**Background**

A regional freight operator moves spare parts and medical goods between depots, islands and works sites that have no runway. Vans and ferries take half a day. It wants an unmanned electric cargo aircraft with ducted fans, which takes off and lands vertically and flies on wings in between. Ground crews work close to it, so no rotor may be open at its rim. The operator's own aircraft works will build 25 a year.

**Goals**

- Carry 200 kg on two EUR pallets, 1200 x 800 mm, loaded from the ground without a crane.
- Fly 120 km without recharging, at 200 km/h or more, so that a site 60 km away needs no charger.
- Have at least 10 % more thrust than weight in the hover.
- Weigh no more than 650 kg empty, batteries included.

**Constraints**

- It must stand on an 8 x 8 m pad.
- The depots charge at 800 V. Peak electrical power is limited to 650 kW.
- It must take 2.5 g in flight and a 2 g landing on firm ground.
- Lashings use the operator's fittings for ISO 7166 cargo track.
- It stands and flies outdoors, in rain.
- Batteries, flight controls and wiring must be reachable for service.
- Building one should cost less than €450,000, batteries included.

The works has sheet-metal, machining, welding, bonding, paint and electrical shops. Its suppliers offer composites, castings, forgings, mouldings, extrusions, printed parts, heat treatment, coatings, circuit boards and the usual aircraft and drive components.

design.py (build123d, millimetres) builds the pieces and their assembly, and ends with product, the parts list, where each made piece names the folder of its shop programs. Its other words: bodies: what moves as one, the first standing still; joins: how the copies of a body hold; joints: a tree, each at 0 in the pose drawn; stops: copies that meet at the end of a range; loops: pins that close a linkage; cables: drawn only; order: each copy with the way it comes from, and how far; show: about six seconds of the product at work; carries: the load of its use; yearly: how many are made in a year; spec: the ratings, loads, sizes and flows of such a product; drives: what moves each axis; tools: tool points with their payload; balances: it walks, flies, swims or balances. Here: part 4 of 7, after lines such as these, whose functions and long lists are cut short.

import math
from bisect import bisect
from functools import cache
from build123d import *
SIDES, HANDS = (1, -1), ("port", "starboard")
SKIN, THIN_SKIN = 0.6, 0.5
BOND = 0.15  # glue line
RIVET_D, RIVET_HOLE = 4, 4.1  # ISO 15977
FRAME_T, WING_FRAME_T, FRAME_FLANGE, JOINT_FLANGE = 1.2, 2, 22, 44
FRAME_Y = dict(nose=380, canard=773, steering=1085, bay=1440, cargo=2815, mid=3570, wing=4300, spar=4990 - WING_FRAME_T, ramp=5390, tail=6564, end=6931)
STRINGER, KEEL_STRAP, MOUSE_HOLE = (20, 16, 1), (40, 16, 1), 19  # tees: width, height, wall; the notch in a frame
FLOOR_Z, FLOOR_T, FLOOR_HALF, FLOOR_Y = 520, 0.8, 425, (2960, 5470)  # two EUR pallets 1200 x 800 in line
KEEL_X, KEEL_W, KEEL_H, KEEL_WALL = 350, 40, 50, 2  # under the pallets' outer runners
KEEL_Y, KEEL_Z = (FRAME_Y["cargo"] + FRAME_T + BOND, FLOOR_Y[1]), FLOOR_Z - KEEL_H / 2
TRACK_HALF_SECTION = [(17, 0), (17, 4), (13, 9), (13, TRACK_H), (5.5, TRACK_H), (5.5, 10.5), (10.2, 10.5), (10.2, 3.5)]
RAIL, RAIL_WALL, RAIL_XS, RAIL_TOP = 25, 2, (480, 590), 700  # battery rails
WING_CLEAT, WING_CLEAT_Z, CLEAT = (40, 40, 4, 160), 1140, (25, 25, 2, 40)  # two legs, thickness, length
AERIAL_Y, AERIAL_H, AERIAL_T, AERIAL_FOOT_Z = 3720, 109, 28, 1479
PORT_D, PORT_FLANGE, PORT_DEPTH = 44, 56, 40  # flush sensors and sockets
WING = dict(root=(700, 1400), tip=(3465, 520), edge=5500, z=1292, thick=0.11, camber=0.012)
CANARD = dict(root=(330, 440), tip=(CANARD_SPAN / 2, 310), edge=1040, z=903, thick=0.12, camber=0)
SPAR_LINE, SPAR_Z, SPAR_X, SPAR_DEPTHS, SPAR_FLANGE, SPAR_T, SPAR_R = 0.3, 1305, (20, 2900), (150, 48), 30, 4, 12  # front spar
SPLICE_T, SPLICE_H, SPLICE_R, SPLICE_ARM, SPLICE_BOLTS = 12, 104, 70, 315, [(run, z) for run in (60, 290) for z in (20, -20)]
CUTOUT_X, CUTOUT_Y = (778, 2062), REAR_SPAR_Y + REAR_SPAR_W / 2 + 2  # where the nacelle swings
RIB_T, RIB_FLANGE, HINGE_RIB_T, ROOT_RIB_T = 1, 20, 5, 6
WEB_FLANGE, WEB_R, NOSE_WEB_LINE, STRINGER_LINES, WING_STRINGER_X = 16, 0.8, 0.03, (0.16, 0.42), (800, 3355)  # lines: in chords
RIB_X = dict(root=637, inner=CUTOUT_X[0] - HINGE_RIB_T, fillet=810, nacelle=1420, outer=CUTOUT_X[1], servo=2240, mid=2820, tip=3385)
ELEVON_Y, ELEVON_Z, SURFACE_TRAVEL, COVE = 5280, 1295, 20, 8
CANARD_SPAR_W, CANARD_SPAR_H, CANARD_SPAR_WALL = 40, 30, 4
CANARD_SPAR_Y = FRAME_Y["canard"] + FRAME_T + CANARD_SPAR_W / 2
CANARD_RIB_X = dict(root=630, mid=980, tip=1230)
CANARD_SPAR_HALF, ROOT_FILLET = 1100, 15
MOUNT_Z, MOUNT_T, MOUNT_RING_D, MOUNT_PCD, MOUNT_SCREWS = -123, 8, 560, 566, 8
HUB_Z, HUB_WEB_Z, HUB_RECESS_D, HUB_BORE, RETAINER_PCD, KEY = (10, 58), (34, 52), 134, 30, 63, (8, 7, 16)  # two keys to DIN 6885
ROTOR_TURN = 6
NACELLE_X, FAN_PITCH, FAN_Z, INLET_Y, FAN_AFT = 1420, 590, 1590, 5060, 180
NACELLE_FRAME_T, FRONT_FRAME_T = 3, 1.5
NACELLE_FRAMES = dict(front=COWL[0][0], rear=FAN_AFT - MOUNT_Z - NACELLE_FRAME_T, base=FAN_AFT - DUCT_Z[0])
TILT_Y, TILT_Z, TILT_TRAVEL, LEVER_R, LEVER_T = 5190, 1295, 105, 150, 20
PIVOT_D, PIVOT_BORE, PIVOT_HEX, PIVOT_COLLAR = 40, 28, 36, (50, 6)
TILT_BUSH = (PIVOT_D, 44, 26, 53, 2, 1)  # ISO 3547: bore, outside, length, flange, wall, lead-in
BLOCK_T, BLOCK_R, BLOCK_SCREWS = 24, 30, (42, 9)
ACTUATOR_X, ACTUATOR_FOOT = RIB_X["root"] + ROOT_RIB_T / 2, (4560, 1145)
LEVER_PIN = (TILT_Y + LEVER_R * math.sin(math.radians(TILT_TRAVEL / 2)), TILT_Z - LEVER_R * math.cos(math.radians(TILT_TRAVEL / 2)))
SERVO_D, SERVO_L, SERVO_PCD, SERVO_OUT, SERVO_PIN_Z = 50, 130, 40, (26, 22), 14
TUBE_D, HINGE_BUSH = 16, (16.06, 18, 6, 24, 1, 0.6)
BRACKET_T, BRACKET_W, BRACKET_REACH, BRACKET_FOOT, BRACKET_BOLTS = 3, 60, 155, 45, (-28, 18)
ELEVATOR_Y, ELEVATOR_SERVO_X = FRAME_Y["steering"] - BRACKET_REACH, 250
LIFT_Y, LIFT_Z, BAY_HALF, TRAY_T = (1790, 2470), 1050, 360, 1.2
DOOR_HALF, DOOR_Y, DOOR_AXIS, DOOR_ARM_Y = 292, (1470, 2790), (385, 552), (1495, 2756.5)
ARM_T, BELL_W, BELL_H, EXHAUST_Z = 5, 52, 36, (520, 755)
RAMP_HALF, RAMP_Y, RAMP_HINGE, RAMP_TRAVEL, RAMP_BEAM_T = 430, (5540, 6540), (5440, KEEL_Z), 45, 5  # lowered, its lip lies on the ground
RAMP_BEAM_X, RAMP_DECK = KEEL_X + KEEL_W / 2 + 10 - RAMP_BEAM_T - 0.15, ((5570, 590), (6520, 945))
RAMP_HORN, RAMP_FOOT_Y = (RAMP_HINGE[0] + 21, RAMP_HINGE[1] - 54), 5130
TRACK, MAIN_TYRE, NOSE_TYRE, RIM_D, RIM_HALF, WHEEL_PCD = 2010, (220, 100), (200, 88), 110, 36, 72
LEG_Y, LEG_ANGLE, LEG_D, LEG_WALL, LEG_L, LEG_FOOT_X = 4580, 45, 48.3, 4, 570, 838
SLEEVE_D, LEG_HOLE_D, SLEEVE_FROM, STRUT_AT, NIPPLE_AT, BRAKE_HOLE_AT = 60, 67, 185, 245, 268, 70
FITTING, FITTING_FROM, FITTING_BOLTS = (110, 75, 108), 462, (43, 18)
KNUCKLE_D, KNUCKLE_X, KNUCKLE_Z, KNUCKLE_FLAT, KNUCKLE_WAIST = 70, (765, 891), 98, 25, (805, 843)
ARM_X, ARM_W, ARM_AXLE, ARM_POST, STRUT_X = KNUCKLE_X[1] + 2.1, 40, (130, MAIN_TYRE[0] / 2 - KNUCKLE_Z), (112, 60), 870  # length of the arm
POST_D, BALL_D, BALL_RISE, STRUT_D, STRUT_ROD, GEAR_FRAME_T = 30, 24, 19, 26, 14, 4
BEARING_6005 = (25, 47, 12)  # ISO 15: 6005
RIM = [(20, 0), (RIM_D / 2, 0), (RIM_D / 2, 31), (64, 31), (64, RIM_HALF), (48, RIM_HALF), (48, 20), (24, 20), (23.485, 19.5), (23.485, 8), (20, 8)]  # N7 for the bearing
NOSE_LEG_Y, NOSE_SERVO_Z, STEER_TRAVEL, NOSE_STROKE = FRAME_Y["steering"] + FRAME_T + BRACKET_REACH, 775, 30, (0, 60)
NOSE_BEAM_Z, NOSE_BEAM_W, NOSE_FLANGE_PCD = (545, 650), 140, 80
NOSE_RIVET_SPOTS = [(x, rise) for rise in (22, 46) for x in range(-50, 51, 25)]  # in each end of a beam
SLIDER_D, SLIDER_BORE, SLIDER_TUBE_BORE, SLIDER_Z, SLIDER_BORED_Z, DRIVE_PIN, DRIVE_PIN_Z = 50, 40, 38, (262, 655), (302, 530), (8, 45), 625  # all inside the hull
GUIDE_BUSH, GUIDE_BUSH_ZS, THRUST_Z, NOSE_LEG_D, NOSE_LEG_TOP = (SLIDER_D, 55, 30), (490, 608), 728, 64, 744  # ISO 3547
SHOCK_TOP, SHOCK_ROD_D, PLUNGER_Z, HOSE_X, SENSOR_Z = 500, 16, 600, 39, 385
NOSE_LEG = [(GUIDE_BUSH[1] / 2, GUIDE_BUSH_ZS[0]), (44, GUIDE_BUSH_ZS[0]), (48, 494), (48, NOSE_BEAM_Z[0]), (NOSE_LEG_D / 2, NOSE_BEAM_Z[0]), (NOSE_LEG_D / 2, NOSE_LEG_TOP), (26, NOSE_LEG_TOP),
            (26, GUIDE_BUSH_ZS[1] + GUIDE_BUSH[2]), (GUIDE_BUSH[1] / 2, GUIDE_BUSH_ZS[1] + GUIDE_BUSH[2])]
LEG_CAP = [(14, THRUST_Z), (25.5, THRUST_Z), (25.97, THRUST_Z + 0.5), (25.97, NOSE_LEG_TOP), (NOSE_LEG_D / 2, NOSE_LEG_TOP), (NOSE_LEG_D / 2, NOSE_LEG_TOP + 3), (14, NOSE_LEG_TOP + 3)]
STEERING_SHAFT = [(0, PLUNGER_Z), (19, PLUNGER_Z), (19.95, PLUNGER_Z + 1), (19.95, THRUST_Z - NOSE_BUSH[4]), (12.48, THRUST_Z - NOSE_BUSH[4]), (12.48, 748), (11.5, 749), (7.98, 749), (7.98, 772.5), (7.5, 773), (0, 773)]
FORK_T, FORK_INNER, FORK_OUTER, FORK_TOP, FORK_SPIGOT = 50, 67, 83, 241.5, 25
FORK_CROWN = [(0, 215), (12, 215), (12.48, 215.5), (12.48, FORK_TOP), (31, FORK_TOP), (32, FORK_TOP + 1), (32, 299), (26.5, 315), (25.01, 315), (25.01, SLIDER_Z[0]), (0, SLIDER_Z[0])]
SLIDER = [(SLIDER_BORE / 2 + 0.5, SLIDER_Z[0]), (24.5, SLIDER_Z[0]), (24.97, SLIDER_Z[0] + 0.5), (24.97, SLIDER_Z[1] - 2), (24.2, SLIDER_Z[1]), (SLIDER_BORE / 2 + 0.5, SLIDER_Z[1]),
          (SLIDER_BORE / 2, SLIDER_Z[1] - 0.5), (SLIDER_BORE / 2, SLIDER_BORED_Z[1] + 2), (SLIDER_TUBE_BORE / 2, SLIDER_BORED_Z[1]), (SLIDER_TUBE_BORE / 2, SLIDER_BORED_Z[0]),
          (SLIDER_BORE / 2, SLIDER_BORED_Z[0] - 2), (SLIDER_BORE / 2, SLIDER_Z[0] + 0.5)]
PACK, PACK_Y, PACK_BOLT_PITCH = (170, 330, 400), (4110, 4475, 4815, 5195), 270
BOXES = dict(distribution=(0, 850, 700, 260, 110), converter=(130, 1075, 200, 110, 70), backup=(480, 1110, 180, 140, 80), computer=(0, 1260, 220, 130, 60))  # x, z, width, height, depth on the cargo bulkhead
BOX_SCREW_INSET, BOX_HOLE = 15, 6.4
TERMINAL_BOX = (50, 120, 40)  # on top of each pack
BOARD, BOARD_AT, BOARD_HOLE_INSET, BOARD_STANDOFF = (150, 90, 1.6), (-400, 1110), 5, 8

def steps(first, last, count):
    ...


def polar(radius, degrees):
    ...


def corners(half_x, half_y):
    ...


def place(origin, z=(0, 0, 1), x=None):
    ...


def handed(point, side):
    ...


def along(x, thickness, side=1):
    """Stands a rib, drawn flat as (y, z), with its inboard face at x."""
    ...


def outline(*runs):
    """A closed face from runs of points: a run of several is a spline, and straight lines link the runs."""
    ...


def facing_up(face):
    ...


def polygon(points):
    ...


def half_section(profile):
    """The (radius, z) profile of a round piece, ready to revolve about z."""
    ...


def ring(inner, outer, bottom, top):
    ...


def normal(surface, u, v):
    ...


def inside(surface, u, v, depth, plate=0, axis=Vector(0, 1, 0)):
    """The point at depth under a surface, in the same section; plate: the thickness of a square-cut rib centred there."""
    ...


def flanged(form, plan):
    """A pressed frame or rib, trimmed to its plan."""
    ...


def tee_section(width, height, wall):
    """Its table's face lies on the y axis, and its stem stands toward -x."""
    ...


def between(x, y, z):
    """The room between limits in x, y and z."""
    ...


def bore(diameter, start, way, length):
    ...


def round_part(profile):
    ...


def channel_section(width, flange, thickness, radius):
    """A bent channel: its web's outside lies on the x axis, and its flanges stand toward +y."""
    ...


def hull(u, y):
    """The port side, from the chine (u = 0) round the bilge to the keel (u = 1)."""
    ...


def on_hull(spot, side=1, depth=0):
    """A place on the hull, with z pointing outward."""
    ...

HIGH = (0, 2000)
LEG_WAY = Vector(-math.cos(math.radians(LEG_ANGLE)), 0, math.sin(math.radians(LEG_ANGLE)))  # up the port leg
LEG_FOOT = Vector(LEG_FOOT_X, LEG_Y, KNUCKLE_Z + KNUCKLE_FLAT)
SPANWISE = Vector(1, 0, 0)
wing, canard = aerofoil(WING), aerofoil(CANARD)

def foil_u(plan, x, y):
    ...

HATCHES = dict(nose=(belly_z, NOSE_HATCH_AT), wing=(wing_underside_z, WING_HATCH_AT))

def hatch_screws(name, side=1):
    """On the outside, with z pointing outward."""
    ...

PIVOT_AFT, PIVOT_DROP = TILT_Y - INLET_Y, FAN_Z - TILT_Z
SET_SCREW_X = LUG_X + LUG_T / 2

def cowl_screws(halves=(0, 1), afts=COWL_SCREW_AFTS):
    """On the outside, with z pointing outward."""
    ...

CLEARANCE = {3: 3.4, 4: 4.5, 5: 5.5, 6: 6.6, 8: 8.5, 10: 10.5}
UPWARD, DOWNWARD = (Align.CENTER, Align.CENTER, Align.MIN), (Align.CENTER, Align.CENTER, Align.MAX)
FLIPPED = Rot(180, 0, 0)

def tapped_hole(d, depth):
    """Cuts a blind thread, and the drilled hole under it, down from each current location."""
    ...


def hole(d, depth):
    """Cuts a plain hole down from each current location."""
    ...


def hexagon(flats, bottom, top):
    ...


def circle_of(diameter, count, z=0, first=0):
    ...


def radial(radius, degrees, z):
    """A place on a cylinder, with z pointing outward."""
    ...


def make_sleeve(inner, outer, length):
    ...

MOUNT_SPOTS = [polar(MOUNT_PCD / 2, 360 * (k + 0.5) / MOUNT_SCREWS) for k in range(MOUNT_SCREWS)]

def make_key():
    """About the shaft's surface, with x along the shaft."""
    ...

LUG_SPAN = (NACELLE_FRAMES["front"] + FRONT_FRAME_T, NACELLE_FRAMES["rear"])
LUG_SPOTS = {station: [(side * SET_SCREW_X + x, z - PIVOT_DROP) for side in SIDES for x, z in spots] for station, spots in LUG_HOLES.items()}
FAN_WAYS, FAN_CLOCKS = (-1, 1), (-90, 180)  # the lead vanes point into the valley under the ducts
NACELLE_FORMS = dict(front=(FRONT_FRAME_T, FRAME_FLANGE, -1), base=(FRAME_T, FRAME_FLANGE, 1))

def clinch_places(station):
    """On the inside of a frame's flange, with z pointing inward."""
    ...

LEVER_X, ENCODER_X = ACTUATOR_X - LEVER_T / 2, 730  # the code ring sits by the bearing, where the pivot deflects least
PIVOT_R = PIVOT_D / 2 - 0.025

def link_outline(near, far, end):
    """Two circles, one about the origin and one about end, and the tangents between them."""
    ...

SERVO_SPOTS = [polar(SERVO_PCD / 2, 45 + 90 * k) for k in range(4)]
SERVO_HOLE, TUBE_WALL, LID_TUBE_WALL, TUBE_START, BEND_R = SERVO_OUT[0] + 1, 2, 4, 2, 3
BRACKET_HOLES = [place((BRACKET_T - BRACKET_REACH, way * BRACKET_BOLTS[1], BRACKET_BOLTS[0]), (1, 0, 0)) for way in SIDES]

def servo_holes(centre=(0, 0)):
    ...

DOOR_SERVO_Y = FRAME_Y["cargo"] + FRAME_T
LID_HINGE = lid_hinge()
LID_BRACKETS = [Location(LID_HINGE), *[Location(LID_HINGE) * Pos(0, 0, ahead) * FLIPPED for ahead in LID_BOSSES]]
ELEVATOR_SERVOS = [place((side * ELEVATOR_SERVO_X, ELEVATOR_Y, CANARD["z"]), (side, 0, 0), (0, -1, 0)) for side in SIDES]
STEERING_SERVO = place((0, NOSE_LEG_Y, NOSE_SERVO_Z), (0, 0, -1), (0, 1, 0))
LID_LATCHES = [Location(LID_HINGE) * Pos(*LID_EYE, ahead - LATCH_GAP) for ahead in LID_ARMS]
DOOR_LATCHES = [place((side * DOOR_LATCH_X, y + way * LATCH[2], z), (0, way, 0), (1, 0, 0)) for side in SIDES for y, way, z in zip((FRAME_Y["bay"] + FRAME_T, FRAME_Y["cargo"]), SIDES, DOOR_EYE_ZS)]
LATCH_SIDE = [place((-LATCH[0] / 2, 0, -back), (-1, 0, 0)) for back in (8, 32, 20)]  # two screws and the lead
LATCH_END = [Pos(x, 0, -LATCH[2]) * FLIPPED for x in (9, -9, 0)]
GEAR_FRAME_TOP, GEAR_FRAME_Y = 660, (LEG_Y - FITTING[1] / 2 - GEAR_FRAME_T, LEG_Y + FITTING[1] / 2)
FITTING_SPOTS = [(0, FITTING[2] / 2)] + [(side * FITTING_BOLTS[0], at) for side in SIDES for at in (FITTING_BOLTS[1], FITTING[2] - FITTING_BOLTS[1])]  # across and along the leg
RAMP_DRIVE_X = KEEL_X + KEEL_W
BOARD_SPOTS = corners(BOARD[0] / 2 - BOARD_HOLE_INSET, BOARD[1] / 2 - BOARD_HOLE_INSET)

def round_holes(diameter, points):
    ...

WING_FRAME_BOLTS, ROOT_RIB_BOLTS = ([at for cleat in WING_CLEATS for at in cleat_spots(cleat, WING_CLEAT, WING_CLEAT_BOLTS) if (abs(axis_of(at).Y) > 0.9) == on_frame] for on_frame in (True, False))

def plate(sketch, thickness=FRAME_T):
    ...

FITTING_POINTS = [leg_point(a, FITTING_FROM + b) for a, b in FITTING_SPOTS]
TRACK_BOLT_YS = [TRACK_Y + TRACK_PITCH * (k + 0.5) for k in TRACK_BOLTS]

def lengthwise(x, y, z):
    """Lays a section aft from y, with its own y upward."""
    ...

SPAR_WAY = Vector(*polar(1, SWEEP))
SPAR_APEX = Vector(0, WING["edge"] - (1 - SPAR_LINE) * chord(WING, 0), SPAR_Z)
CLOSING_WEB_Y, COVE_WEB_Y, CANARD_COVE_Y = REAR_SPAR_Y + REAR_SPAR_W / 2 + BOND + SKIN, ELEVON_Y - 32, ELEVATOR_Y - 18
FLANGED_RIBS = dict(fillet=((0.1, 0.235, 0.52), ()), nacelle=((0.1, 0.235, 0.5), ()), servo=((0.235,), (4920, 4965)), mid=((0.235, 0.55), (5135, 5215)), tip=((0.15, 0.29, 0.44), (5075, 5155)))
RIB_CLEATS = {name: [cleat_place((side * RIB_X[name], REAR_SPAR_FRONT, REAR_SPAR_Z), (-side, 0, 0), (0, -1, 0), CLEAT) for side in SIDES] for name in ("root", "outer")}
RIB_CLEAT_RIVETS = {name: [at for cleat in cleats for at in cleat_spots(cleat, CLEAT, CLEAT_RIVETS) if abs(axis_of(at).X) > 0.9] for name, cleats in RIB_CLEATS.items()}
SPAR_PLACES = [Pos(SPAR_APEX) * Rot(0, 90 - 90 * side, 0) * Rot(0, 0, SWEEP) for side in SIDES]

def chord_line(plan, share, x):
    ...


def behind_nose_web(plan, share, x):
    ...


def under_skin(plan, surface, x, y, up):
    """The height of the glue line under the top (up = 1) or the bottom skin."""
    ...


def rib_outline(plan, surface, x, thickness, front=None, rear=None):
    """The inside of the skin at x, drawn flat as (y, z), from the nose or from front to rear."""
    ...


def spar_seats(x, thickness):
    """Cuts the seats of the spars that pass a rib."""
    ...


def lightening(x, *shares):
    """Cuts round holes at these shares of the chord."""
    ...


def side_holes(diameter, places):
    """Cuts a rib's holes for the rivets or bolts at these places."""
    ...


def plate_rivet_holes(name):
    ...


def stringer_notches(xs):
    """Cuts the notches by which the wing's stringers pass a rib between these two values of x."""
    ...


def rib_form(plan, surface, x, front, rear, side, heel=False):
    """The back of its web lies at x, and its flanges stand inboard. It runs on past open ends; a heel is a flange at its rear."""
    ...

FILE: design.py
def pivot_rib(name, front, face, *shares):
    """Carries a bearing block; the screws' heads are sunk into the face toward the nacelle."""
    x = RIB_X[name]
    with BuildPart() as rib:
        with BuildSketch():
            add(rib_outline(WING, wing, x, HINGE_RIB_T, front))
            spar_seats(x, HINGE_RIB_T)
            round_holes(PIVOT_D + 2, [(TILT_Y, TILT_Z)])
            lightening(x, *shares)
            if name in RIB_CLEATS:
                stringer_notches((x, x + HINGE_RIB_T))
                side_holes(RIVET_HOLE, RIB_CLEAT_RIVETS[name])
        extrude(amount=HINGE_RIB_T)
        with Locations(*[place((TILT_Y + y, TILT_Z + z, HINGE_RIB_T * (face > 0)), (0, 0, face)) for y, z in corners(*BLOCK_SCREWS)]):
            CounterSinkHole(CLEARANCE[6] / 2, 6.75, counter_sink_angle=90)
    return rib.part


def make_inner_rib_port():
    return pivot_rib("inner", 4930, 1, 0.72)


def make_inner_rib_starboard():
    return pivot_rib("inner", 4930, -1, 0.72)


def make_outer_rib_port():
    return pivot_rib("outer", behind_nose_web(WING, NOSE_WEB_LINE, RIB_X["outer"]), -1, 0.1, 0.235, 0.82)


def make_outer_rib_starboard():
    return pivot_rib("outer", behind_nose_web(WING, NOSE_WEB_LINE, RIB_X["outer"]), 1, 0.1, 0.235, 0.82)


@cache
def make_servo_plate():
    x = RIB_X["servo"]
    with BuildSketch() as rib:
        add(rib_outline(WING, wing, x, HINGE_RIB_T, FLANGED_RIBS["servo"][1][0] - 15))
        spar_seats(x, HINGE_RIB_T)
        stringer_notches((x, x + HINGE_RIB_T))
        servo_holes((ELEVON_Y, ELEVON_Z))
        round_holes(PIVOT_COLLAR[0] + 3, [(TILT_Y, TILT_Z)])
        lightening(x, 0.57, 0.84)
        plate_rivet_holes("servo")
    return plate(rib.sketch, HINGE_RIB_T)


def hinge_plate(name, front, *shares):
    x = RIB_X[name]
    with BuildSketch() as rib:
        add(rib_outline(WING, wing, x, HINGE_RIB_T, front))
        round_holes(HINGE_BUSH[1], [(ELEVON_Y, ELEVON_Z)])
        lightening(x, *shares)
        plate_rivet_holes(name)
    return plate(rib.sketch, HINGE_RIB_T)


@cache
def make_hinge_plate():
    return hinge_plate("mid", FLANGED_RIBS["mid"][1][0] - 15, 0.55, 0.8)


@cache
def make_tip_plate():
    return hinge_plate("tip", None, *FLANGED_RIBS["tip"][0])


@cache
def make_root_rib():
    """Ties both spars to the wing frame, and anchors the tilt actuator."""
    x, front, rear = RIB_X["root"], FRAME_Y["wing"] + WING_FRAME_T + BOND, CUTOUT_Y + 18
    middle = x + ROOT_RIB_T / 2
    top = [inside(wing, -u, middle, SKIN + BOND, ROOT_RIB_T, SPANWISE) for u in steps(foil_u(WING, middle, 4440), foil_u(WING, middle, rear), 12)]
    foot_y, foot_z = ACTUATOR_FOOT
    with BuildSketch() as rib:
        add(facing_up(outline([(p.Y, p.Z) for p in top], *[[p] for p in [(rear, 1246), (foot_y + 140, 1222), (foot_y + 10, 1222), (foot_y + 10, foot_z), (foot_y, foot_z - 22), (front, WING_CLEAT_Z - 17), (front, 1325), (4440, 1325)]])))
        with Locations(ACTUATOR_FOOT):
            Circle(22)
        spar_seats(x, ROOT_RIB_T)
        round_holes(12.1, [ACTUATOR_FOOT])
        round_holes(90, [(4410, 1225), (4660, 1300), (4780, 1300), (4900, 1300)])
        side_holes(CLEARANCE[6], ROOT_RIB_BOLTS)
        side_holes(RIVET_HOLE, RIB_CLEAT_RIVETS["root"])
    return plate(rib.sketch, ROOT_RIB_T)


def on_front_spar(x):
    return x, SPAR_APEX.Y + x * SPAR_WAY.Y / SPAR_WAY.X - BOND


CANARD_NOSE_LINE, CLEAR_OF_RIB = 0.08, RIB_FLANGE + 8
# Channels that join the top and bottom skins: x and y at both ends of the web's back, and the way of the flanges, 1 aft or -1 forward
WEBS = {"Inner nose web": (WING, wing, *[chord_line(WING, NOSE_WEB_LINE, x) for x in (800, RIB_X["outer"] - 1)], 1),
        "Outer nose web": (WING, wing, *[chord_line(WING, NOSE_WEB_LINE, x) for x in (RIB_X["outer"] + 1, RIB_X["tip"] - 3)], 1),
        "Inner spar tie": (WING, wing, on_front_spar(RIB_X["fillet"] + 3), on_front_spar(RIB_X["nacelle"] - CLEAR_OF_RIB), -1),
        "Middle spar tie": (WING, wing, on_front_spar(RIB_X["nacelle"] + 3), on_front_spar(RIB_X["outer"] - 8), -1),
        "Outer spar tie": (WING, wing, on_front_spar(RIB_X["servo"] + 3), on_front_spar(RIB_X["mid"] - CLEAR_OF_RIB), -1),
        "Inner closing web": (WING, wing, (CUTOUT_X[0] + 10, CLOSING_WEB_Y), (RIB_X["nacelle"] - 1, CLOSING_WEB_Y), -1),
        "Outer closing web": (WING, wing, (RIB_X["nacelle"] + 1, CLOSING_WEB_Y), (CUTOUT_X[1] - 2, CLOSING_WEB_Y), -1),
        "Inner cove web": (WING, wing, (RIB_X["servo"] + 8, COVE_WEB_Y), (RIB_X["mid"] - CLEAR_OF_RIB, COVE_WEB_Y), -1),
        "Outer cove web": (WING, wing, (RIB_X["mid"] + 8, COVE_WEB_Y), (RIB_X["tip"] - CLEAR_OF_RIB, COVE_WEB_Y), -1),
        "Canard nose web": (CANARD, canard, *[chord_line(CANARD, CANARD_NOSE_LINE, x) for x in (420, CANARD_RIB_X["tip"] - 3)], 1),
        "Canard cove web": (CANARD, canard, (CANARD_RIB_X["root"] + 8, CANARD_COVE_Y), (CANARD_RIB_X["tip"] - 3, CANARD_COVE_Y), -1)}
WING_WEBS = [name for name, (plan, *_) in WEBS.items() if plan is WING]
OTHER_CANARD = Pos(0, 0, 2 * CANARD["z"]) * Rot(0, 180, 0)


@cache
def web_form(name):
    """Where it starts, its way and its flanges' way, its length, and for each flange z of its heel at both ends and the angle of its bend."""
    plan, surface, first, last, way = WEBS[name]
    start, length = Vector(first), math.dist(first, last)
    run = (Vector(last) - start) / length
    toward, flanges = Vector(-run.Y, run.X) * way, {}
    for up in SIDES:
        def height(share, out):
            point = start + run * (share * length) + toward * out
            return up * under_skin(plan, surface, point.X, point.Y, up)

        slope = (height(0.5, WEB_FLANGE) - height(0.5, 0)) / WEB_FLANGE
        room = {share: min(height(share, out) - slope * out for out in (WEB_R + SKIN, WEB_FLANGE / math.hypot(1, slope))) for share in steps(0, 1, 4)}
        near, far = room[0], room[1]
        sink = max(near + (far - near) * share - heel for share, heel in room.items()) - BOND / 2
        flanges[up] = up * (near - sink), up * (far - sink), 90 - math.degrees(math.atan(slope))
    return start, run, toward, length, flanges


def web_setback(angle):
    return (WEB_R + SKIN) * math.tan(math.radians(angle) / 2)


@cache
def make_web(name):
    start, run, toward, length, flanges = web_form(name)

    def section(end):
        lines, tips = [], []
        for radius in (WEB_R + SKIN, WEB_R):
            feet = []
            for up, (*heels, angle) in flanges.items():
                centre = start + run * (end * length) + toward * (WEB_R + SKIN) + (0, 0, heels[end] - up * web_setback(angle))
                bend = [centre - toward * a + (0, 0, up * b) for a, b in (polar(radius, turn) for turn in steps(0, angle, 2))]
                a, b = polar(WEB_FLANGE - web_setback(angle), angle)
                tips.append(bend[2] + toward * b + (0, 0, up * a))
                lines += [Edge.make_three_point_arc(*bend), Edge.make_line(bend[2], tips[-1])]
                feet.append(bend[0])
            lines.append(Edge.make_line(*feet))
        return Face(Wire([*lines, Edge.make_line(tips[0], tips[2]), Edge.make_line(tips[1], tips[3])]))

    with BuildPart() as web:
        loft([section(0), section(1)], ruled=True)
    return web.part

def wing_stringer_place(share, up, side):
    """A straight tee along a line of the aerofoil; z runs outboard."""
    u = -up * math.sqrt(share)
    out = normal(wing, u, WING_STRINGER_X[0])
    first, last = (handed(wing(u, x) - out * (SKIN + BOND + 0.05), side) for x in WING_STRINGER_X)
    return place(first, last - first, handed(out, side))


WING_STRINGERS = [wing_stringer_place(share, up, side) for side in SIDES for up in SIDES for share in STRINGER_LINES]
WING_STRINGER_L = 2595


@cache
def make_wing_stringer():
    return plate(polygon(tee_section(*STRINGER)), WING_STRINGER_L)


def canard_spar_seat():
    with Locations((CANARD_SPAR_Y, CANARD["z"])):
        Rectangle(CANARD_SPAR_W + 2 * BOND, CANARD_SPAR_H + 2 * BOND, mode=Mode.SUBTRACT)


def canard_rib(name, front=None):
    x = CANARD_RIB_X[name]
    with BuildSketch() as rib:
        add(rib_outline(CANARD, canard, x, HINGE_RIB_T, front))
        if x < CANARD_SPAR_HALF:
            canard_spar_seat()
        round_holes(HINGE_BUSH[1], [(ELEVATOR_Y, CANARD["z"])])
    return plate(rib.sketch, HINGE_RIB_T)


@cache
def make_canard_root_rib():
    return canard_rib("root", behind_nose_web(CANARD, CANARD_NOSE_LINE, CANARD_RIB_X["root"]))


CANARD_MID_SPAN = behind_nose_web(CANARD, CANARD_NOSE_LINE, CANARD_RIB_X["mid"]), CANARD_COVE_Y - WEB_FLANGE - 2


def canard_rib_form():
    return rib_form(CANARD, canard, CANARD_RIB_X["mid"], *CANARD_MID_SPAN, 1)


@cache
def make_canard_mid_rib():
    with BuildSketch() as plan:
        with Locations((CANARD_MID_SPAN[0], 0)):
            Rectangle(CANARD_MID_SPAN[1] - CANARD_MID_SPAN[0], HIGH[1], align=Align.MIN)
        canard_spar_seat()
    return flanged(canard_rib_form(), plan.sketch)


@cache
def make_canard_tip_rib():
    return canard_rib("tip")


# ---------------------------------------------------------------- Landing gear

KNUCKLE_L = KNUCKLE_X[1] - KNUCKLE_X[0]
KNUCKLE = [(22.5, 0), (KNUCKLE_D / 2 - 2, 0), (KNUCKLE_D / 2, 2), (KNUCKLE_D / 2, KNUCKLE_L - 2), (KNUCKLE_D / 2 - 2, KNUCKLE_L), (22.5, KNUCKLE_L), (22, KNUCKLE_L - 0.5), (22, 0.5)]
KNUCKLE_CUTS = [((790, 879), KNUCKLE_FLAT), (KNUCKLE_WAIST, -29)]  # from x to x, and the height of the flat
PIN_L = ARM_X - KNUCKLE_X[0] + TILT_BUSH[4] + 0.1
KNUCKLE_PIN = [(13, -6), (24, -6), (25, -5), (25, 0), (PIVOT_R, 0), (PIVOT_R, PIN_L), (18.02, PIN_L), (18.02, PIN_L + ARM_W - 1), (17, PIN_L + ARM_W), (13, PIN_L + ARM_W)]
WHEEL_SPACER, BEARING_Z = (BEARING_6005[0] + 0.1, 31, 16), 8
AXLE_SEAT = TRACK / 2 - BEARING_Z - BEARING_6005[2] - ARM_X - ARM_W  # from the arm to the inner bearing
AXLE_NUT_Z = AXLE_SEAT + 2 * BEARING_6005[2] + 2 * WHEEL_SPACER[2]
MAIN_AXLE = [(6, -ARM_W), (11.5, -ARM_W), (12.52, 1 - ARM_W), (12.52, 0), (18.02, 0), (18.02, AXLE_SEAT - 4), (15.5, AXLE_SEAT - 4), (15.5, AXLE_SEAT), (12.495, AXLE_SEAT), (12.495, AXLE_NUT_Z - 3.5),
             (12, AXLE_NUT_Z - 3), (10, AXLE_NUT_Z - 3), (10, AXLE_NUT_Z + 13), (9, AXLE_NUT_Z + 14), (6, AXLE_NUT_Z + 14)]
AXLE_THREAD = (AXLE_NUT_Z + 14, AXLE_NUT_Z - 0.5)
BRAKE_KEY = radial(18, 0, 31)  # on the axle
POST_REACH = ARM_X - STRUT_X + 16
POST = [(0, -POST_REACH), (POST_D / 2 - 1, -POST_REACH), (POST_D / 2, 1 - POST_REACH), (POST_D / 2, 0), (11.02, 0), (11.02, ARM_W - 1), (10, ARM_W), (0, ARM_W)]
SLEEVE = [(LEG_D / 2 + 0.1, SLEEVE_FROM), (SLEEVE_D / 2 - 2, SLEEVE_FROM), (SLEEVE_D / 2 - 0.02, SLEEVE_FROM + 2), (SLEEVE_D / 2 - 0.02, LEG_L - 1), (SLEEVE_D / 2 - 1, LEG_L), (LEG_D / 2 + 0.1, LEG_L)]
LEG_BOLT_AT = FITTING_FROM + FITTING_SPOTS[0][1]
STUD_THREAD, STUD_LENGTHS = 16, (58, 24)  # through both walls of the leg, and into the post
ARM_PIN = (6, 50)
ARM_PINS = [place((y, z + way * reach, ARM_W / 2), (0, way, 0)) for (y, z), way, reach in (((0, 0), -1, 28), (ARM_AXLE, -1, 24), (ARM_POST, 1, 19))]  # across the knuckle pin, the axle and the post
WHEEL_BOLTS = [at * FLIPPED for at in circle_of(WHEEL_PCD, 4, -20, 45)]
LOWER_BALL = Vector(STRUT_X, LEG_Y + ARM_POST[0] + POST_D / 2 + BALL_RISE, KNUCKLE_Z + ARM_POST[1])
UPPER_BALL = LEG_FOOT + LEG_WAY * STRUT_AT + Vector(0, SLEEVE_D / 2 + BALL_RISE, 0)
STRUT_L = (UPPER_BALL - LOWER_BALL).length


@cache
def make_knuckle():
    """x is up; z runs outboard."""
    with BuildPart() as knuckle:
        revolve(half_section(KNUCKLE), Axis.Z)
        for (first, last), height in KNUCKLE_CUTS:
            add(between(sorted((height, 2 * height)), (-KNUCKLE_D, KNUCKLE_D), (first - KNUCKLE_X[0], last - KNUCKLE_X[0])), mode=Mode.SUBTRACT)
    return knuckle.part


@cache
def make_leg_tube():
    """z runs up the leg from its mitred foot; y is fore and aft."""
    with BuildPart() as tube:
        revolve(ring(LEG_D - 2 * LEG_WALL, LEG_D, -LEG_D, LEG_L), Axis.Z)
        split(bisect_by=Plane((0, 0, 0), z_dir=(-LEG_WAY.X, 0, LEG_WAY.Z)))
        for at, diameter in ((LEG_BOLT_AT, CLEARANCE[10]), (STRUT_AT, STUD_THREAD)):
            with Locations(place((0, 0, at), (0, 1, 0))):
                Hole(diameter / 2)
        with Locations(radial(LEG_D / 2, 0, BRAKE_HOLE_AT)):
            hole(10, 2 * LEG_WALL)
    return tube.part


@cache
def make_leg_sleeve():
    with BuildPart() as sleeve:
        revolve(half_section(SLEEVE), Axis.Z)
        for at, diameter in ((LEG_BOLT_AT, CLEARANCE[10]), (STRUT_AT, STUD_THREAD)):
            with Locations(place((0, 0, at), (0, 1, 0))):
                Hole(diameter / 2)
        with Locations(radial(SLEEVE_D / 2, 0, NIPPLE_AT)):
            hole(6, 10)
    return sleeve.part


@cache
def make_leg_fitting():
    width, thickness, length = FITTING
    with BuildPart() as fitting:
        Box(width, thickness, length, align=UPWARD)
        Hole(SLEEVE_D / 2 + 0.02)
        with Locations(*[place((x, 0, z), (0, 1, 0)) for x, z in FITTING_SPOTS]):
            Hole(CLEARANCE[10] / 2)
        with Locations(*[place((side * FITTING_BOLTS[0], 0, length / 2), (0, 1, 0)) for side in SIDES]):
            Hole(9)
    return fitting.part


def pinned(profile, z):
    """A round piece with the cross hole that locks it in the trailing arm."""
    with BuildPart() as part:
        revolve(half_section(profile), Axis.Z)
        with Locations(place((0, 0, z), (0, 1, 0))):
            Hole(ARM_PIN[0] / 2)
    return part.part


@cache
def make_knuckle_pin():
    return pinned(KNUCKLE_PIN, PIN_L + ARM_W / 2)


@cache
def make_trailing_arm():
    """Drawn as (y, z) about the knuckle."""
    with BuildPart() as arm:
        with BuildSketch() as side_view:
            add([link_outline(28, 24, ARM_AXLE), link_outline(28, 19, ARM_POST)])
            with Locations(ARM_AXLE):
                add(link_outline(24, 19, (ARM_POST[0] - ARM_AXLE[0], ARM_POST[1] - ARM_AXLE[1])))
        extrude(amount=ARM_W)
        for centre, diameter in (((0, 0), 36), (ARM_AXLE, 25), (ARM_POST, 22), ((68, 18), 40)):
            with Locations(centre):
                Hole(diameter / 2)
        with Locations(*ARM_PINS):
            hole(ARM_PIN[0], ARM_PIN[1] + 3)
    return arm.part


@cache
def make_main_axle():
    with BuildPart() as axle:
        add(pinned(MAIN_AXLE, -ARM_W / 2))
        with Locations(BRAKE_KEY):
            add(make_key(), mode=Mode.SUBTRACT)
    return axle.part


@cache
def make_strut_post():
    with BuildPart() as post:
        add(pinned(POST, ARM_W / 2))
        with Locations(radial(0, 0, STRUT_X - ARM_X)):
            Hole(STUD_THREAD / 2)
    return post.part


@cache
def make_ball_stud(length):
    with BuildPart() as stud:
        Cylinder(STUD_THREAD / 2, length, align=DOWNWARD)
        add([hexagon(19, 0, 4), bore(STUD_THREAD, (0, 0, 0), (0, 0, 1), BALL_RISE), Pos(0, 0, BALL_RISE) * Solid.make_sphere(BALL_D / 2)])
    return stud.part


def strut_end(way, diameter, length):
    """A ball socket about the origin, open toward its stud, on a round body that runs along z."""
    mouth = STRUT_PLACES[1].to_local_coords(LOWER_BALL - Vector(0, 1, 0))
    with BuildPart() as end:
        Sphere(BALL_D / 2 + 3.5)
        add([bore(STRUT_ROD, (0, 0, 0), (0, 0, way), 32), bore(diameter, (0, 0, 30 * way), (0, 0, way), length - 30)])
        Sphere(BALL_D / 2 + 0.05, mode=Mode.SUBTRACT)
        add(Solid.make_cone(8.8, 19, 13, Plane(mouth * 3, z_dir=mouth)), mode=Mode.SUBTRACT)
    return end.part


STRUT_PLACES = {side: Plane(handed(LOWER_BALL, side), x_dir=handed(UPPER_BALL - LOWER_BALL, side).cross(Vector(0, 1, 0)), z_dir=handed(UPPER_BALL - LOWER_BALL, side)) for side in SIDES}


@cache
def make_strut_cylinder():
    with BuildPart() as cylinder:
        add(strut_end(-1, STRUT_D, STRUT_L - 105))
        add(bore(STRUT_ROD + 0.1, (0, 0, -40), (0, 0, -1), STRUT_L), mode=Mode.SUBTRACT)
    return cylinder.part


@cache
def make_strut_rod():
    return strut_end(1, STRUT_ROD, STRUT_L - 75)


@cache
def make_rim_half():
    with BuildPart() as rim:
        revolve(half_section(RIM), Axis.Z)
        with PolarLocations(WHEEL_PCD / 2, 4, 45):
            Hole(CLEARANCE[6] / 2)
    return rim.part


def tyre(size, grooves):
    radius, half = size[0] / 2, size[1] / 2
    tread = [(radius - depth, z + dz) for z in steps(10 - half, half - 10, grooves - 1) for depth, dz in ((0, -1.8), (3, -1), (3, 1), (0, 1.8))]
    wall = [(RIM_D / 2, 31), (65, 31), (65, RIM_HALF + 1), (72, half - 3), (82, half), (radius - 5, half), (radius - 1.5, half - 1.5), (radius, half - 5)]
    return round_part([(r, -z) for r, z in wall] + tread + wall[::-1])


@cache
def make_main_tyre():
    return tyre(MAIN_TYRE, 8)


def make_nose_tyre():
    return tyre(NOSE_TYRE, 7)


@cache
def make_brake_disc():
    """The heads of the wheel's bolts drive it."""
    with BuildPart() as disc:
        revolve(ring(37, 92, -30, -20), Axis.Z)
        with Locations(*WHEEL_BOLTS):
            Hole(5.1, 7)
    return disc.part


@cache
def make_brake_magnet():
    with BuildPart() as magnet:
        revolve(half_section([(18, -52), (44, -52), (46, -50), (46, -30.2), (18, -30.2)]), Axis.Z)
        Box(21.3, KEY[0], 120, align=(Align.MIN, Align.CENTER, Align.CENTER), mode=Mode.SUBTRACT)
    return magnet.part


NOSE_FLANGE_SCREWS = circle_of(NOSE_FLANGE_PCD, 4, NOSE_BEAM_Z[0], 45)
CAP_SCREWS = [radial(NOSE_LEG_D / 2, angle, (THRUST_Z + NOSE_LEG_TOP) / 2) for angle in range(45, 360, 90)]
NOSE_PLUGS = [radial(32, angle, 280) for angle in (0, 180)]
NOSE_AXLE_Z, FORK_PIN_Z, FORK_END = NOSE_TYRE[0] / 2, 228, 28
NOSE_BEAM_T, NOSE_BEAM_H = 3, 60
NOSE_BEAM_Y = (FRAME_Y["steering"] + FRAME_T - NOSE_LEG_Y, FRAME_Y["bay"] - NOSE_LEG_Y)
HOSE_WAYS, HOSE_HOLE = [(side * HOSE_X, 0) for side in SIDES], 7
SLIDER_SLOT = (DRIVE_PIN_Z - NOSE_STROKE[1], DRIVE_PIN_Z - NOSE_STROKE[0])  # the drive pin steers the tube by these slots, and their ends stop it


def make_nose_leg():
    """The fixed housing, which guides the sliding tube."""
    with BuildPart() as leg:
        revolve(half_section(NOSE_LEG), Axis.Z)
        with Locations(*NOSE_FLANGE_SCREWS):
            tapped_hole(8, 20)
        with Locations((0, 0, NOSE_BEAM_Z[0])), Locations(*HOSE_WAYS):
            Hole(HOSE_HOLE / 2)
        with Locations(*CAP_SCREWS):
            hole(CLEARANCE[6], 8)
    return leg.part


def make_leg_cap():
    """Takes the thrust of the steering shaft, and so the weight on the wheel."""
    with BuildPart() as cap:
        revolve(half_section(LEG_CAP), Axis.Z)
        with Locations(*CAP_SCREWS):
            hole(6, 20)
    return cap.part


def make_sliding_tube():
    with BuildPart() as tube:
        revolve(half_section(SLIDER), Axis.Z)
        with BuildSketch(Plane.XZ), Locations((0, sum(SLIDER_SLOT) / 2)):
            SlotCenterToCenter(SLIDER_SLOT[1] - SLIDER_SLOT[0], DRIVE_PIN[0] + 0.06, 90)
        extrude(amount=SLIDER_D, both=True, mode=Mode.SUBTRACT)
        with Locations(*NOSE_PLUGS):
            hole(6, 14)
    return tube.part


def make_fork_crown():
    with BuildPart() as crown:
        revolve(half_section(FORK_CROWN), Axis.Z)
        with Locations(*NOSE_PLUGS):
            hole(6, 9)
        with Locations(place((0, 0, FORK_PIN_Z), (0, 1, 0))):
            Hole(3)
    return crown.part


def make_shock_cylinder():
    """The two screws in the crown bear on its foot."""
    foot, way = SLIDER_BORE / 2 - 0.05, SHOCK_ROD_D / 2 + 0.05
    return round_part([(0, SLIDER_Z[0]), (foot, SLIDER_Z[0]), (foot, SLIDER_Z[0] + 36), (18, SLIDER_Z[0] + 38), (18, SHOCK_TOP), (way, SHOCK_TOP), (way, SHOCK_TOP - 110), (0, SHOCK_TOP - 110)])


def make_shock_rod():
    return round_part([(0, SHOCK_TOP - 40), (SHOCK_ROD_D / 2, SHOCK_TOP - 40), (SHOCK_ROD_D / 2, PLUNGER_Z), (5, PLUNGER_Z), (5, PLUNGER_Z + 12), (0, PLUNGER_Z + 12)])


def make_load_sensor():
    """Bonded to the back of the sliding tube."""
    with BuildPart() as sensor:
        add(between((-14, 14), (20, 36), (SENSOR_Z - 20, SENSOR_Z + 20)))
        add(bore(SLIDER_D + 0.1, (0, 0, 0), (0, 0, 1), SHOCK_TOP), mode=Mode.SUBTRACT)
    return sensor.part


@cache
def make_nose_beam():
    """A tray with four flanges, about the leg."""
    corner, length = NOSE_BEAM_T + BEND_R + 1, NOSE_BEAM_Y[1] - NOSE_BEAM_Y[0]
    with BuildPart() as beam:
        for width, run, turn in ((NOSE_BEAM_W, length, 0), (length, NOSE_BEAM_W, 90)):
            extrude(Pos(0, sum(NOSE_BEAM_Y) / 2) * Rot(0, 0, turn) * (Plane.XZ * channel_section(width, NOSE_BEAM_H, NOSE_BEAM_T, BEND_R)), run / 2 - corner, both=True)
        Hole(NOSE_LEG_D / 2 + 0.1, 2 * NOSE_BEAM_T)
        with Locations(*HOSE_WAYS):
            Hole(HOSE_HOLE / 2, 2 * NOSE_BEAM_T)
        with Locations(*[place((x, y, rise), (0, way, 0)) for y, way in zip(NOSE_BEAM_Y, (-1, 1)) for x, rise in NOSE_RIVET_SPOTS]):
            hole(RIVET_HOLE, 2 * NOSE_BEAM_T)
        with PolarLocations(NOSE_FLANGE_PCD / 2, 4, 45):
            Hole(CLEARANCE[8] / 2, 2 * NOSE_BEAM_T)
    return beam.part


def make_steering_shaft():
    """A plunger in the sliding tube; the shock's rod screws into its foot."""
    with BuildPart() as shaft:
        revolve(half_section(STEERING_SHAFT), Axis.Z)
        with Locations(place((0, 0, NOSE_SERVO_Z - SERVO_PIN_Z), (1, 0, 0))):
            Hole(2.5)
        with Locations(place((0, 0, DRIVE_PIN_Z), (0, 1, 0))):
            Hole(DRIVE_PIN[0] / 2)
        with Locations(Pos(0, 0, PLUNGER_Z) * FLIPPED):
            tapped_hole(10, 14)
    return shaft.part


def fork_outline():
    """Seen from the front, about the axle."""
    top, arch = FORK_TOP - NOSE_AXLE_Z, FORK_CROWN[0][1] - NOSE_AXLE_Z - 2
    with BuildSketch() as front_view:
        with BuildLine():
            Line((0, top), (34, top))
            ThreePointArc((34, top), (64, top - 6), (92, top - 19))
            Polyline((92, top - 19), (92, top - 36), (FORK_OUTER, 40), (FORK_OUTER, 8 - FORK_END), (FORK_OUTER - 8, -FORK_END), (FORK_INNER, -FORK_END), (FORK_INNER, arch - 20))
            RadiusArc((FORK_INNER, arch - 20), (FORK_INNER - 20, arch), -20)
            Line((FORK_INNER - 20, arch), (0, arch))
            mirror(about=Plane.YZ)
        make_face()
    return front_view.sketch


def make_fork():
    with BuildPart() as fork:
        extrude(Plane.XZ * fork_outline(), FORK_T / 2, both=True)
        Hole(FORK_SPIGOT / 2)
        for at, way, diameter in (((0, 0, 0), (1, 0, 0), BEARING_6005[0]), ((0, 0, FORK_PIN_Z - NOSE_AXLE_Z), (0, 1, 0), 6)):
            with Locations(place(at, way)):
                Hole(diameter / 2)
        with Locations(*FORK_SCREWS):
            hole(6, FORK_END - 10)
    return fork.part


FORK_SCREWS = [place((side * (FORK_INNER + 4.5), 0, -FORK_END), (0, 0, -1)) for side in SIDES]
NOSE_AXLE = [(7, -FORK_OUTER - 2), (11.5, -FORK_OUTER - 2), (12.49, -FORK_OUTER - 1), (12.49, FORK_OUTER + 1), (11.5, FORK_OUTER + 2), (7, FORK_OUTER + 2)]
NOSE_SPACER = (*WHEEL_SPACER[:2], FORK_INNER - BEARING_Z - BEARING_6005[2] - 0.05)


def make_nose_axle():
    return round_part(NOSE_AXLE)


@cache
def make_wheel_spacer():
    return make_sleeve(*WHEEL_SPACER)


@cache
def make_fork_spacer():
    return make_sleeve(*NOSE_SPACER)


# ---------------------------------------------------------------- Electrics

BULKHEAD_Y = FRAME_Y["cargo"] + FRAME_T
PACK_X = sum(RAIL_XS) / 2
PACK_SPOTS = corners((RAIL_XS[1] - RAIL_XS[0]) / 2, PACK_BOLT_PITCH / 2)
AERIAL_SCREWS = [Pos(0, way * 30) * FLIPPED for way in SIDES]
SOCKET_L = 12
POWER_SOCKETS = [(z, depth) for z in (-90, -30, 30, 90) for depth in (35, 80)]  # on each end of the distribution box


def equipment_box(name, fins=0):
    """A sealed case whose back, on z = 0, has four tapped holes."""
    _, _, width, height, depth = BOXES[name]
    with BuildPart() as case:
        with BuildSketch():
            RectangleRounded(width, height, 6)
        extrude(amount=depth)
        with Locations((0, 0, depth)), GridLocations(12, 0, fins or 1, 1):
            Box(7 if fins else width - 30, height + 2 if fins else height - 30, 24 if fins else 2, mode=Mode.SUBTRACT)
        with Locations(*[Pos(x, y) * FLIPPED for x, y in corners(width / 2 - BOX_SCREW_INSET, height / 2 - BOX_SCREW_INSET)]):
            tapped_hole(5, 12)
    return case.part


def make_distribution_box():
    width = BOXES["distribution"][2]
    with BuildPart() as case:
        add(equipment_box("distribution"))
        add([bore(24, (side * width / 2, z, depth), (side, 0, 0), SOCKET_L) for side in SIDES for z, depth in POWER_SOCKETS])
    return case.part


@cache
def make_converter():
    return equipment_box("converter", 14)


def make_backup_battery():
    return equipment_box("backup")


def make_flight_computer():
    return equipment_box("computer", 16)


@cache
def make_battery_pack():
    width, length, height = PACK
    with BuildPart() as pack:
        with BuildSketch():
            RectangleRounded(width, length, 10)
        extrude(amount=height)
        with Locations((0, 0, height)):
            Box(*TERMINAL_BOX, align=UPWARD)
        with Locations(*[Pos(spot) * FLIPPED for spot in PACK_SPOTS]):
            tapped_hole(8, 18)
    return pack.part


def make_supply_board():
    with BuildPart() as board:
        Box(*BOARD, align=UPWARD)
        with Locations(*BOARD_SPOTS):
            Hole(1.6)
    return board.part


@cache
def make_standoff():
    return make_sleeve(3, 4.2, BOARD_STANDOFF)


@cache
def make_flush_unit():
    """A sensor or socket that shows through the skin; its flange, on z = 0, is bonded inside."""
    return round_part([(0, -PORT_DEPTH), (PORT_D / 2, -PORT_DEPTH), (PORT_D / 2, -3), (PORT_FLANGE / 2, -3), (PORT_FLANGE / 2, 0), (PORT_D / 2, 0), (PORT_D / 2, 1.5), (15, 1.5), (15, 0.5), (0, 0.5)])


@cache
def make_earthing_stud():
    return round_part([(0, 0), (12, 0), (12, 2), (7, 5), (7, 13), (5, 15), (0, 15)])


def make_aerial():
    with BuildPart() as blade:
        for z, y, length in ((0, 0, 92), (AERIAL_H, 18, 60)):
            with BuildSketch(Plane.XY.offset(z)), Locations((0, y)):
                Ellipse(AERIAL_T / 2, length / 2)
        loft(ruled=True)
        with Locations(*AERIAL_SCREWS):
            tapped_hole(4, 9)
    return blade.part


def make_satellite_receiver():
    return round_part([(0, 0), (45, 0), (45, 12), (36, 22), (0, 22)])


@cache
def make_tip_lamp():
    with BuildPart() as lamp:
        with BuildSketch():
            SlotOverall(90, 26)
        extrude(amount=6)
        with Locations((0, 0, 6)), GridLocations(28, 0, 3, 1):
            Cone(8, 4, 9, align=UPWARD)
    return lamp.part


# ---------------------------------------------------------------- Where the units sit

HERE = Location()
X, Y, Z = Vector(1, 0, 0), Vector(0, 1, 0), Vector(0, 0, 1)


def spanwise(x, y, z, way=1):
    """A place on each side, with z pointing outboard (way = 1) or inboard."""
    return [place((side * x, y, z), (side * way, 0, 0), (0, 1, 0)) for side in SIDES]


def ribs(x, thickness):
    return [along(x, thickness, side) for side in SIDES]


def on_bulkhead(x, z, y=BULKHEAD_Y):
    return lengthwise(x, y, z)


def flush_place(spot, side):
    """The flange of a flush unit touches the hollow side of the skin with its rim."""
    centre, out = hull(*spot), normal(hull, *spot)
    stretch = (hull(spot[0] + 0.01, spot[1]) - centre).length / 0.01
    rim = [hull(spot[0] + du / stretch, spot[1] + dy) - centre for du, dy in (polar(PORT_FLANGE / 2, a) for a in range(0, 360, 15))]
    return on_hull(spot, side, SKIN + max(-p.dot(out) * (PORT_FLANGE / 2 / p.length) ** 2 for p in rim))


def aimed(origin, target, side):
    """For an actuator that lies in a plane x = constant."""
    return place(origin, Vector(target) - Vector(origin), (side, 0, 0))


NACELLES = [Pos(side * NACELLE_X, INLET_Y, FAN_Z) for side in SIDES]
FAN_AXES = [nacelle * place((way * FAN_PITCH / 2, FAN_AFT, 0), (0, -1, 0), (1, 0, 0)) for nacelle in NACELLES for way in FAN_WAYS] + [Pos(0, y, LIFT_Z) for y in LIFT_Y]
FANS = [axis * Rot(0, 0, clock) for axis, clock in zip(FAN_AXES, (*FAN_CLOCKS, *FAN_CLOCKS, 90, 0))]
ROTORS = [axis * Rot(0, 0, 180 * (k % 2) + ROTOR_TURN * (-1) ** k) for k, axis in enumerate(FAN_AXES)]
MOUNT_BOLTS = [fan * Pos(*spot, MOUNT_Z + (NACELLE_FRAME_T if k < 4 else TRAY_T)) for k, fan in enumerate(FANS) for spot in MOUNT_SPOTS]
LUGS = [nacelle * place((way * SET_SCREW_X, PIVOT_AFT, -PIVOT_DROP), X, Y) for nacelle in NACELLES for way in FAN_WAYS]
LUG_SCREWS = [nacelle * place((x, aft, z), (0, way, 0)) for nacelle in NACELLES for station, aft, way in (("front", NACELLE_FRAMES["front"], -1), ("rear", LUG_SPAN[1] + NACELLE_FRAME_T, 1)) for x, z in LUG_SPOTS[station]]
ON_TILT_AXIS = Pos(TILT_Y, TILT_Z)
LEVERS = [at * ON_TILT_AXIS for at in ribs(LEVER_X, LEVER_T)]
BLOCK_BOLTS = [at * Pos(*spot) for x, way in zip(CUTOUT_X, SIDES) for at in spanwise(x, TILT_Y, TILT_Z, way) for spot in corners(*BLOCK_SCREWS)]
TILT_CASES = [aimed((side * ACTUATOR_X, *ACTUATOR_FOOT), (side * ACTUATOR_X, *LEVER_PIN), side) for side in SIDES]
TILT_FOOT_PINS, TILT_ROD_PINS = spanwise(ACTUATOR_X - 15, *ACTUATOR_FOOT), spanwise(ACTUATOR_X - 20, *LEVER_PIN)

DOOR_SERVOS = [place((side * DOOR_AXIS[0], DOOR_SERVO_Y, DOOR_AXIS[1]), -Y, X) for side in SIDES]
ELEVON_SERVOS = spanwise(RIB_X["servo"], ELEVON_Y, ELEVON_Z)
SERVOS = [Location(LID_HINGE), *DOOR_SERVOS, *ELEVON_SERVOS, *ELEVATOR_SERVOS, STEERING_SERVO]
LID, DOORS, ELEVONS, ELEVATORS, STEERING = 0, 1, 3, 5, 7  # their numbers; port comes first
BOSSES = [*LID_BRACKETS[1:], *[place((side * DOOR_AXIS[0], FRAME_Y["bay"], DOOR_AXIS[1]), Y, X) for side in SIDES]]
BRACKETS = [*LID_BRACKETS, *ELEVATOR_SERVOS, STEERING_SERVO]
SERVO_WALLS, BOSS_WALLS = [BRACKET_T] + [FRAME_T] * 2 + [HINGE_RIB_T] * 2 + [BRACKET_T] * 3, [BRACKET_T] * 2 + [FRAME_T] * 2
SERVO_SCREWS = [at * Pos(*spot, wall) for at, wall in zip(SERVOS, SERVO_WALLS) for spot in SERVO_SPOTS]
BOSS_SCREWS = [at * Pos(*spot, wall) for at, wall in zip(BOSSES, BOSS_WALLS) for spot in SERVO_SPOTS]
BRACKET_NUTS = [at * spot for at in BRACKETS for spot in BRACKET_HOLES]
LATCHES = LID_LATCHES + DOOR_LATCHES
LATCH_SCREWS = [at * spot * Pos(0, 0, FRAME_T) for latches, spots in ((LID_LATCHES, LATCH_SIDE), (DOOR_LATCHES, LATCH_END)) for at in latches for spot in spots[:2]]
HATCH_SCREWS = [at for name in HATCHES for side in SIDES for at in hatch_screws(name, side)]
HINGE_BUSHES = [at for x, y, z in ((RIB_X["mid"], ELEVON_Y, ELEVON_Z), (RIB_X["tip"], ELEVON_Y, ELEVON_Z), (CANARD_RIB_X["root"], ELEVATOR_Y, CANARD["z"]), (CANARD_RIB_X["tip"], ELEVATOR_Y, CANARD["z"])) for at in spanwise(x, y, z, -1)]


def surfaces(x, y, z):
    return [Pos(side * x, y, z) * Rot(0, 90 - 90 * side, 0) for side in SIDES]


def flap_pins(servos, zs, length):
    return [at * place((0, -length / 2, z), Y) for at in servos for z in zs]


def door_arms(y):
    return [place((side * DOOR_AXIS[0], y + ARM_T * (side > 0), DOOR_AXIS[1]), (0, -side, 0), (side, 0, 0)) for side in SIDES]


SPLICE_NUTS = [spar * place((run, SPAR_T + SPLICE_T, z), Y) for spar in SPAR_PLACES for run, z in SPLICE_BOLTS]
TRACK_SCREWS = [Pos(side * KEEL_X, y, FLOOR_Z + FLOOR_T + TRACK_HALF_SECTION[-1][1]) for side in SIDES for y in TRACK_BOLT_YS]
PACKS = [Pos(side * PACK_X, y, RAIL_TOP) for side in SIDES for y in PACK_Y]
FITTING_SCREWS = [place(handed(point, side) - Y * (LEG_Y - GEAR_FRAME_Y[0]), -Y) for side in SIDES for point in FITTING_POINTS]
RAMP_CASE = aimed((RAMP_DRIVE_X, RAMP_FOOT_Y, KEEL_Z), (RAMP_DRIVE_X, *RAMP_HORN), 1)
RAMP_HINGE_PINS, RAMP_FOOT_PIN = spanwise(KEEL_X - KEEL_W / 2, *RAMP_HINGE), spanwise(KEEL_X - KEEL_W / 2, RAMP_FOOT_Y, KEEL_Z)[0]

RAMP_ROD_PIN = spanwise(RAMP_BEAM_X + RAMP_BEAM_T, *RAMP_HORN)[0]

LEGS = [place(handed(LEG_FOOT, side), handed(LEG_WAY, side), (side * LEG_WAY.Z, 0, -LEG_WAY.X)) for side in SIDES]
MAIN_WHEEL_AT = (LEG_Y + ARM_AXLE[0], KNUCKLE_Z + ARM_AXLE[1])
WHEELS = [*spanwise(TRACK / 2, *MAIN_WHEEL_AT), place((0, NOSE_LEG_Y, NOSE_AXLE_Z), X, Y)]
WHEEL_BEARINGS = [wheel * half * Pos(0, 0, BEARING_Z) for wheel in WHEELS for half in (HERE, FLIPPED)]
WHEEL_SPACERS = [wheel * Pos(0, 0, -BEARING_Z) for wheel in WHEELS] + [wheel * Pos(0, 0, BEARING_Z + BEARING_6005[2]) for wheel in WHEELS[:2]]
BALL_STUDS = [place(handed(ball, side) - Y * BALL_RISE, Y) for ball in (UPPER_BALL, LOWER_BALL) for side in SIDES]
TRAILING_ARMS, MAIN_AXLES = [at * Pos(LEG_Y, KNUCKLE_Z) for at in ribs(ARM_X, ARM_W)], spanwise(ARM_X + ARM_W, *MAIN_WHEEL_AT)
ARM_DOWELS = [at * spot * Pos(0, 0, -ARM_PIN[1] - 1) for at in TRAILING_ARMS for spot in ARM_PINS]
NOSE_GEAR, FORK = Pos(0, NOSE_LEG_Y, 0), Pos(0, NOSE_LEG_Y, NOSE_AXLE_Z)

COWL_SCREWS = [nacelle * at for nacelle in NACELLES for at in cowl_screws()]
CLINCH_NUTS = [nacelle * at for nacelle in NACELLES for station in NACELLE_FORMS for at in clinch_places(station)]
